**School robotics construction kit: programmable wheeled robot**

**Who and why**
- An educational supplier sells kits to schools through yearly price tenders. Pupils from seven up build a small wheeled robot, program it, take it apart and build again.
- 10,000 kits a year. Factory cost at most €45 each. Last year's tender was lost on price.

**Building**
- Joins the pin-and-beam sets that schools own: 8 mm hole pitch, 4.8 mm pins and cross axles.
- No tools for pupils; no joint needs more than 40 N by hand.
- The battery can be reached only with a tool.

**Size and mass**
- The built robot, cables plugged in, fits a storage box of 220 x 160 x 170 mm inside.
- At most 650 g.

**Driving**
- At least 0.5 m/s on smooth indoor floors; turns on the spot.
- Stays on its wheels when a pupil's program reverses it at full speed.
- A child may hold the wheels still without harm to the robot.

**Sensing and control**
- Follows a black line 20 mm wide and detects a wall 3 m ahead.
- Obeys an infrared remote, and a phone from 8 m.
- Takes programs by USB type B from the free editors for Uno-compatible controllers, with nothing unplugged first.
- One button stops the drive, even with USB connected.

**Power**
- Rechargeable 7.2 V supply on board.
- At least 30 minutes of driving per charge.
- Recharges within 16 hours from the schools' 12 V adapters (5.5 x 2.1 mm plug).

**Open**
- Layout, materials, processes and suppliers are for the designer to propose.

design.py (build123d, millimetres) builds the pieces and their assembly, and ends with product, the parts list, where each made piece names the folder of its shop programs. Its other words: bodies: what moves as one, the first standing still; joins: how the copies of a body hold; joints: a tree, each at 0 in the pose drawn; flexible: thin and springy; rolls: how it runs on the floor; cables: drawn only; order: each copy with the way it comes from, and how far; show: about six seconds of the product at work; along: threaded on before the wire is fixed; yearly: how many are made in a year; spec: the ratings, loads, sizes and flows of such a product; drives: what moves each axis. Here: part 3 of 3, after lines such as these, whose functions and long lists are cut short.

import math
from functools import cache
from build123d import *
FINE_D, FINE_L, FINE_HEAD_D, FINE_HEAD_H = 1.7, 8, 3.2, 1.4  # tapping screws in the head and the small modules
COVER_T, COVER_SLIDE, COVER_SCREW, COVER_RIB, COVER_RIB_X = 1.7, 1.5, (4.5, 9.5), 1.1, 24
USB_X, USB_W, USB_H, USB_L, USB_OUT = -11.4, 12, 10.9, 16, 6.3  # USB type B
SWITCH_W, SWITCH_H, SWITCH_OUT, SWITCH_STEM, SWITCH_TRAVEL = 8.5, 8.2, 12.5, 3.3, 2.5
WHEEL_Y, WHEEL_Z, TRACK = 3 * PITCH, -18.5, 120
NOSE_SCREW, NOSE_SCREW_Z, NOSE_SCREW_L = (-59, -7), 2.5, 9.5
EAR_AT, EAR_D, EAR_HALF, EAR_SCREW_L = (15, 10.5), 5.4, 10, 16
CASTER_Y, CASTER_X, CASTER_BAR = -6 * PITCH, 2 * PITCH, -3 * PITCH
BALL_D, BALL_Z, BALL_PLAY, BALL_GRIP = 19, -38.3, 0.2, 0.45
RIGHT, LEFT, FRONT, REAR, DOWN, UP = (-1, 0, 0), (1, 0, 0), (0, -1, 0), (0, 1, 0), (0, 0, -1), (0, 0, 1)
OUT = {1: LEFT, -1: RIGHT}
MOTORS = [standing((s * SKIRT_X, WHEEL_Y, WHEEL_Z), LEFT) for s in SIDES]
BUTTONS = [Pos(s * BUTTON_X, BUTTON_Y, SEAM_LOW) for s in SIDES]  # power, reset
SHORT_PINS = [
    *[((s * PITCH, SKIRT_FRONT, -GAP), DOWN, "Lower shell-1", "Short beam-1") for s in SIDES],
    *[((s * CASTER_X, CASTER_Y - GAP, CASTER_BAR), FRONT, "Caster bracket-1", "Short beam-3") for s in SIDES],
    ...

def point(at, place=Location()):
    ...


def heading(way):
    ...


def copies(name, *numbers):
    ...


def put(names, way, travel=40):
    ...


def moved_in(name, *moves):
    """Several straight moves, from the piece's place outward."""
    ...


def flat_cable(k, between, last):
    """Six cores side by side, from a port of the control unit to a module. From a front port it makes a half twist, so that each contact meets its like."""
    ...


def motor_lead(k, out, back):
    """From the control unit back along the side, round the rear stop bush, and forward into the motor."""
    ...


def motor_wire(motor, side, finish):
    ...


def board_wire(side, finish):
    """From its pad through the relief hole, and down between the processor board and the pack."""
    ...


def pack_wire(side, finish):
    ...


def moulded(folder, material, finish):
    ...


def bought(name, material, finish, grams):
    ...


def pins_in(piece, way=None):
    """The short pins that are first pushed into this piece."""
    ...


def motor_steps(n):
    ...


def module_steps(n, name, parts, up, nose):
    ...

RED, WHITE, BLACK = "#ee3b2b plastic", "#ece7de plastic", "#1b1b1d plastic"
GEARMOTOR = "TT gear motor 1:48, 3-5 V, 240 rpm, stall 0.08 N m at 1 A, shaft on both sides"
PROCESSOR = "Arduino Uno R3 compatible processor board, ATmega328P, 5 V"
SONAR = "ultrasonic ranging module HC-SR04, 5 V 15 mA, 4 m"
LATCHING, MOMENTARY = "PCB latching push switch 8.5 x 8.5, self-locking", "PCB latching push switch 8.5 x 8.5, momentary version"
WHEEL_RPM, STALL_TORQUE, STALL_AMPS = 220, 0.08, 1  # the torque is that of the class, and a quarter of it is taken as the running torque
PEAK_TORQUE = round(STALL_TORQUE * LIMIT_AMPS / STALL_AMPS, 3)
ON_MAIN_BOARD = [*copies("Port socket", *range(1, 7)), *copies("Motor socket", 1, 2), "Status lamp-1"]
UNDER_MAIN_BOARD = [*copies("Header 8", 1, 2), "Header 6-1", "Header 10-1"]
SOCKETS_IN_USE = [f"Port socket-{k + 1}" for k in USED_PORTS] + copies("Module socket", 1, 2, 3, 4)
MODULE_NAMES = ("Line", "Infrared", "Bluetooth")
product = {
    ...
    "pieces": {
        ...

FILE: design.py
        "Button cap": moulded("button_cap", "ABS", RED),
        "Motor case screw half": moulded("motor_case_screw_half", "ABS", WHITE),
        "Motor case plain half": moulded("motor_case_plain_half", "ABS", WHITE),
        "Output disc": moulded("output_disc", "acetal (POM)", RED),
        "Axle": moulded("axle", "acetal (POM)", BLACK),
        "Rim": moulded("rim", "ABS", BLACK),
        "Tyre": moulded("tyre", "TPE", "black rubber"),
        "Short beam": moulded("short_beam", "ABS", RED),
        "Crossbeam": moulded("crossbeam", "ABS", RED),
        "Side frame": moulded("side_frame", "ABS", WHITE),
        "Caster bracket": moulded("caster_bracket", "acetal (POM)", RED),  # a grade with PTFE, on which the ball slides
        "Head base": moulded("head_base", "ABS", WHITE),
        "Head shell": moulded("head_shell", "ABS", RED),
        "Module base": moulded("module_base", "ABS", WHITE),
        "Line lid": moulded("line_lid", "ABS", RED),
        "Bluetooth lid": moulded("bluetooth_lid", "ABS", RED),
        "Infrared lid": moulded("infrared_lid", "PC", "clear"),
        "Short pin": moulded("short_pin", "acetal (POM)", BLACK),
        "Long pin": moulded("long_pin", "acetal (POM)", BLACK),
        "Bush pin": moulded("bush_pin", "acetal (POM)", BLACK),
        **{f"{name} board": {"folder": f"{name.lower()}_board", "material": "FR4", "finish": "green plastic"} for name in ("Expansion", "Head", *MODULE_NAMES)},
        "Battery pack": bought("NiMH battery pack 7.2 V 600 mAh, six 2/3 AA cells in a sleeve, with a lead and a keyed, polarised JST plug", "steel", "yellow plastic", 85),
        "Pack plug": bought("JST SMP-02V-BC keyed in-line plug, 3 A, crimped on the pack's lead", "pa66", "black plastic", 0.4),
        "Pack socket": bought("JST SMR-02V-B keyed in-line socket, 3 A, crimped on a lead", "pa66", "black plastic", 0.5),
        "Retaining washer": bought("nylon retaining washer for 2.2 mm screws, 4.5 x 0.4", "pa66", "white plastic", 0.01),
        "Processor board": bought(PROCESSOR, "FR4", "#15607a plastic", 14),
        "Processor parts": bought(PROCESSOR, "pbt", "black plastic", 8),
        "USB socket": bought(PROCESSOR, "steel", "nickel", 3),
        **{f"Header {n}": bought(f"stacking pin header 1x{n}, 2.54 mm pitch, 5 mm bar", "pbt", "black plastic", 0.1 * n) for n in (6, 8, 10)},
        "Port socket": bought("modular socket 6P6C (RJ25) for boards, 15.3 high, 1.5 A", "pbt", "#2a2a2c plastic", 2.4),
        "Module socket": bought("modular socket 6P6C (RJ25) for boards, 13.5 high, 1.5 A", "pbt", "#6d6d70 plastic", 2),
        "Modular plug": bought("modular plug 6P6C (RJ25), crimped on its flat cable", "pc", "clear", 1.1),
        "Motor socket": bought("DC barrel socket 3.5 x 1.35 for boards, axis 6.3 high, 12 V 2 A", "pbt", "black plastic", 1),
        "Motor inlet": bought("DC barrel socket 3.5 x 1.35 with solder tags, 12 V 2 A", "pbt", "black plastic", 0.8),
        "Motor plug": bought("DC barrel plug 3.5 x 1.35, 12 V 2 A, moulded on its two-core lead", "pvc", "black plastic", 3),
        "Power switch": bought(LATCHING, "pa66", "black plastic", 0.97),
        "Power switch stem": bought(LATCHING, "pom", "white plastic", 0.13),
        "Reset switch": bought(MOMENTARY, "pa66", "black plastic", 0.97),
        "Reset switch stem": bought(MOMENTARY, "pom", "white plastic", 0.13),
        "Status lamp": bought("LED 3 mm green, 2 V 5 mA, on a 15 mm spacer", "epoxy", "green plastic", 0.3),
        "Gearbox": bought(GEARMOTOR, "abs", "yellow plastic", 11),
        "Motor": bought(GEARMOTOR, "zinc steel", "zinc steel", 17),
        "Motor strap": {**bought(GEARMOTOR, "pc", "clear", 0.4), "flexible": True},
        "Output shaft": bought(GEARMOTOR, "nylon", "white plastic", 1),
        "Suppression capacitor": bought("axial ceramic capacitor 100 nF 50 V X7R, 2.5 x 3.8, leads bent", "epoxy", "yellow plastic", 0.1),
        "Sonar board": bought(SONAR, "FR4", "#1d4f9c plastic", 4.5),
        "Sonar can": bought(SONAR, "aluminium", "aluminium", 1.9),
        "Sonar mesh": bought(SONAR, "pa6", "black rubber", 0.1),
        "Reflex coupler": bought("reflective optical sensor TCRT5000, leads bent", "pc", "black plastic", 0.3),
        "Infrared receiver": bought("infrared receiver TSOP38238, 38 kHz, 5 V", "epoxy", "black plastic", 0.3),
        "Ball": {"bought": f"BALL {BALL_D}", "finish": "chrome"},
        "Short screw": {"bought": "TAPPING 2.2x6.5"},
        "Middle screw": {"bought": f"TAPPING 2.2x{NOSE_SCREW_L}"},
        "Long screw": {"bought": f"TAPPING 2.2x{EAR_SCREW_L}"},
        "Fine screw": {"bought": f"TAPPING {FINE_D}x{FINE_L}"},
    },
    "bodies": {
        "chassis": ["Lower shell-1"],
        **{f"{name} wheel": [f"Output shaft-{n}", *copies("Output disc", 2 * n - 1, 2 * n), f"Axle-{n}", f"Rim-{n}", f"Tyre-{n}", *pins_in(f"Output disc-{outer}")] for name, n, outer in (("left", 1, 1), ("right", 2, 4))},
        "ball": ["Ball-1"],
        "power button": ["Button cap-1", "Power switch stem-1"],
        "reset button": ["Button cap-2", "Reset switch stem-1"],
    },
    "joins": [
        *[[f"Short pin-{n}", piece, "snap"] for n, (_, _, *pieces) in enumerate(SHORT_PINS, 1) for piece in pieces],
        # The long pins shut the caster bracket in between two beams, and the ribbed bush pins lock the motors' lugs astride the skirt.
        *[[f"Long pin-{n}", beam, "snap"] for n in (1, 2) for beam in copies("Short beam", 1, 2)],
        *[[f"Bush pin-{n}", "Lower shell-1", "snap"] for n in range(1, 5)],
        ["Ball-1", "Caster bracket-1", "snap"], ["USB socket-1", "Processor board-1", "solder"],
        *[[f"Output disc-{n}", f"Output shaft-{(n + 1) // 2}", "press"] for n in range(1, 5)],
        *[[f"Axle-{n}", f"Output disc-{outer}", "press"] for n, outer in ((1, 1), (2, 4))],
        ["Button cap-1", "Power switch stem-1", "press"], ["Button cap-2", "Reset switch stem-1", "press"],
        *[[f"Tyre-{n}", f"Rim-{n}", "press"] for n in (1, 2)],  # stretched on, behind the rim's ribs
        *[[part, "Expansion board-1", "solder"] for part in (*ON_MAIN_BOARD, *UNDER_MAIN_BOARD, "Power switch-1", "Reset switch-1")],
        *[[f"Module socket-{n}", f"{name} board-1", "solder"] for n, name in enumerate((*MODULE_NAMES, "Head"), 1)],
        *[[part, "Line board-1", "solder"] for part in copies("Reflex coupler", 1, 2)],
        ["Infrared receiver-1", "Infrared board-1", "solder"], ["Sonar board-1", "Head board-1", "solder"],
        *[[f"Suppression capacitor-{n}", f"Motor-{n}", "solder"] for n in (1, 2)],
        *[[f"Modular plug-{n}", socket, "snap"] for n, socket in enumerate(SOCKETS_IN_USE, 1)],
        ["Pack plug-1", "Pack socket-1", "snap"],
        *[[f"Motor plug-{n}", socket, "press"] for n, socket in enumerate(copies("Motor socket", 1, 2) + copies("Motor inlet", 1, 2), 1)],
    ],
    "joints": [
        *[{"name": f"{name} wheel", "type": "hinge", "on": "chassis", "moves": f"{name} wheel", "at": point((s * TRACK / 2, WHEEL_Y, WHEEL_Z)), "axis": [1, 0, 0]} for name, s in (("left", 1), ("right", -1))],
        {"name": "caster", "type": "ball", "on": "chassis", "moves": "ball", "at": point((0, CASTER_Y, BALL_Z)), "axis": [1, 0, 0]},
        *[{"name": name, "type": "slide", "on": "chassis", "moves": name, "at": point((0, 0, SWITCH_OUT), at), "axis": heading(DOWN), "range": [0, SWITCH_TRAVEL]} for name, at in zip(("power button", "reset button"), BUTTONS)],
    ],
    "drives": [{"joint": f"{name} wheel", "by": [f"Gearbox-{n}", f"Output shaft-{n}"], "rated": STALL_TORQUE / 4, "peak": PEAK_TORQUE, "speed": 6 * WHEEL_RPM, "brake": False} for n, name in ((1, "left"), (2, "right"))],
    "rolls": {"along": [0, -1, 0], "wheels": [["left wheel", "Tyre-1"], ["right wheel", "Tyre-2"], ["caster.turn", "Ball-1"]]},
    # Supply rails
    #   PACK   7.2 V, six NiMH cells, 3 A connector; a 1.85 A resettable fuse, a diode that trips it on a reversed pack, and the power switch's MOSFET lead to VBAT
    #   VBAT   7.2 V, 1 A with both wheels held: feeds the step-down converter and, through a diode, VIN
    #   VIN    6 to 12 V from the barrel socket, or 7 V from VBAT: the processor board's own regulator, 50 mA. Above 6.6 V the board shuts off USB's 5 V;
    #          its 5 V pin is left open, so the converter never meets USB. At 12 V it charges the pack through a diode and a resistor, with 60 mA,
    #          until a counter chip, held at zero while VIN is below 10 V, ends the charge after 14 hours
    #   +5V    5 V from an LM2596 rated 3 A, 1.2 A at most in this build: the DRV8833 motor driver, which holds each motor to 0.56 A
    #          and shuts off on a short or when hot, its two gates and PORTS. A 5.6 V Zener diode takes what the motors feed back when the robot is pushed
    #   PORTS  5 V for the six ports and the lamp through a 0.75 A resettable fuse, 85 mA in this build
    # Loads
    #   left motor    bridge B, speed D5, direction D4, both pulled low; socket M2, round lead, inlet, two wires to its tags, 100 nF across them; 0.56 A when held
    #   right motor   bridge A, speed D6, direction D7; socket M1, likewise
    #   head          port 1 (D10, D11), flat cable, 15 mA
    #   infrared      port 2 (D9), flat cable, 3 mA
    #   Bluetooth     port 4 (D0, D1), flat cable, 15 mA from its own 3.3 V regulator; it only pulls D0 low, so USB can load programs past it
    #   line sensor   port 5 (D13, D12), flat cable, 45 mA
    #   stop          the power button cuts VBAT, and with it both drives and all ports, also with USB or the charger plugged in
    "cables": [
        motor_lead(0, [(22, -100, 29.5), (26, -107, 23), (33, -103, 19), (39, -82, 18), (45, -54, 17.5), (47.5, -29, 16)], [(38, -60, 6), (34.5, -78, -2), (33, -84, -10), (32.2, -80, -16)]),
        motor_lead(1, [(21.5, -100, 31), (24, -112, 26), (33, -110, 20), (40, -84, 18), (45, -54, 17.5), (47.5, -29, 16)], [(39, -60, 7), (35, -78, 1), (33, -88, -9), (32.2, -83, -16)]),
        *flat_cable(0, [(-7.5, 71.5, 40), (-6, 63, 48), (-1, 30, 48), (5, -12, 48.5), (5, -46, 50), (1.5, -64, 48), (-0.5, -76, 40), (-0.3, -79.5, 29)], DOWN),
        *flat_cable(1, [(7.75, -69, 38), (7.75, -67, 47), (9, -57, 55), (11, -42, 57.5), (21, -16, 55), (29, 12, 50), (31, 39, 54), (37, 45, 68), (40, 35, 78)], FRONT),
        *flat_cable(2, [(7.5, 72, 39), (3, 70, 51), (-12, 59, 63), (-34, 44, 70), (-46, 33, 71.3)], FRONT),
        *flat_cable(3, [(-8, -69, 38), (-10, -66, 45), (-11, -57, 47.5), (-9, -36, 47.5), (-5, -16, 51), (-1, -11, 65), (0, -18, 77)], FRONT),
        *[motor_wire(motor, side, finish) for motor in MOTORS for side, finish in ((1, "red plastic"), (-1, "black plastic"))],
        *[wire(side, finish) for wire in (board_wire, pack_wire) for side, finish in ((-1, "red plastic"), (1, "black plastic"))],
    ],
    "order": [
        {"put": ["Lower shell-1"]},
        {**moved_in("Processor board-1", (0, USB_OUT, 0), (0, 0, 50)), "put": ["Processor board-1", "Processor parts-1", "USB socket-1"]},
        put(copies("Short screw", 1, 2, 3), UP),
        {"group": "expansion", "steps": [
            {"put": ["Expansion board-1"]}, put(ON_MAIN_BOARD, UP), put(UNDER_MAIN_BOARD, DOWN),
            put(["Power switch-1", "Power switch stem-1"], UP), put(["Reset switch-1", "Reset switch stem-1"], UP), put(copies("Button cap", 1, 2), UP)]},
        put("@expansion", UP), put("Upper shell-1", UP), put(copies("Middle screw", 1, 2, 3, 4), DOWN),
        put("Battery pack-1", DOWN),
        {"group": "cover", "steps": [
            {"put": ["Battery cover-1"]}, put("Retaining washer-1", UP, 15),
            {"group": "connector", "steps": [{"put": ["Pack socket-1"]}, put("Pack plug-1", RIGHT, 15)]}, put("@connector", UP, 15)]},
        moved_in("@cover", (0, -COVER_SLIDE, 0), (0, 0, -30)), put("Short screw-4", DOWN),
        motor_steps(1), put("@motor 1", DOWN), put(copies("Bush pin", 1, 2), LEFT),
        motor_steps(2), put("@motor 2", DOWN), put(copies("Bush pin", 3, 4), RIGHT),
        put(pins_in("Lower shell-1", DOWN), DOWN), put("Short beam-1", DOWN), put(copies("Long pin", 1, 2), FRONT),
        put("Caster bracket-1", FRONT), put("Ball-1", DOWN), put(pins_in("Caster bracket-1"), FRONT), put(copies("Short beam", 2, 3), FRONT),
        put(pins_in("Short beam-2") + pins_in("Short beam-3"), FRONT),
        module_steps(1, "Line", copies("Reflex coupler", 1, 2), FRONT, DOWN), put("@Line", FRONT),
        *[step for n, s, outer in ((1, 1, 1), (2, -1, 4)) for step in (
            put([f"Axle-{n}", *pins_in(f"Output disc-{outer}")], OUT[s]),
            {"group": f"wheel {n}", "steps": [{"put": [f"Rim-{n}"]}, put(f"Tyre-{n}", OUT[s])]}, put(f"@wheel {n}", OUT[s]))],
        put(pins_in("Lower shell-1", UP), UP), put(copies("Side frame", 1, 2), UP, 50),
        put(pins_in("Side frame-1") + pins_in("Side frame-2", UP), UP), put("Crossbeam-1", UP), put(pins_in("Crossbeam-1"), FRONT),
        {"group": "head", "steps": [
            {"put": ["Head base-1"]},
            {"group": "sonar", "steps": [{"put": ["Head board-1"]}, put("Module socket-4", UP), put(["Sonar board-1", *copies("Sonar can", 1, 2), *copies("Sonar mesh", 1, 2)], UP)]},
            put("@sonar", FRONT), put("Head shell-1", FRONT, 50), put(copies("Fine screw", 13, 14), REAR)]},
        put("@head", FRONT),
        module_steps(2, "Infrared", ["Infrared receiver-1"], UP, FRONT), put("@Infrared", UP),
        put(pins_in("Side frame-2", RIGHT), RIGHT), module_steps(3, "Bluetooth", [], UP, FRONT), put("@Bluetooth", RIGHT),
        put(copies("Modular plug", 2, 4), FRONT, 20), put(copies("Modular plug", 1, 3, 6, 7, 8), REAR, 20), put("Modular plug-5", UP, 20),
        put(copies("Motor plug", 1, 2, 3, 4), FRONT, 20),
    ],
    "show": [
        {"move": {"power button": SWITCH_TRAVEL}, "seconds": 0.4}, {"move": {"power button": 1.5}, "light": True, "seconds": 0.3},
        {"move": {"roll": 320}, "seconds": 2.2}, {"move": {"roll": 160}, "seconds": 1.3}, {"move": {"roll": 400}, "seconds": 1.8},
    ],
    "spec": {"grams": 500, "volts": 7.2},
}
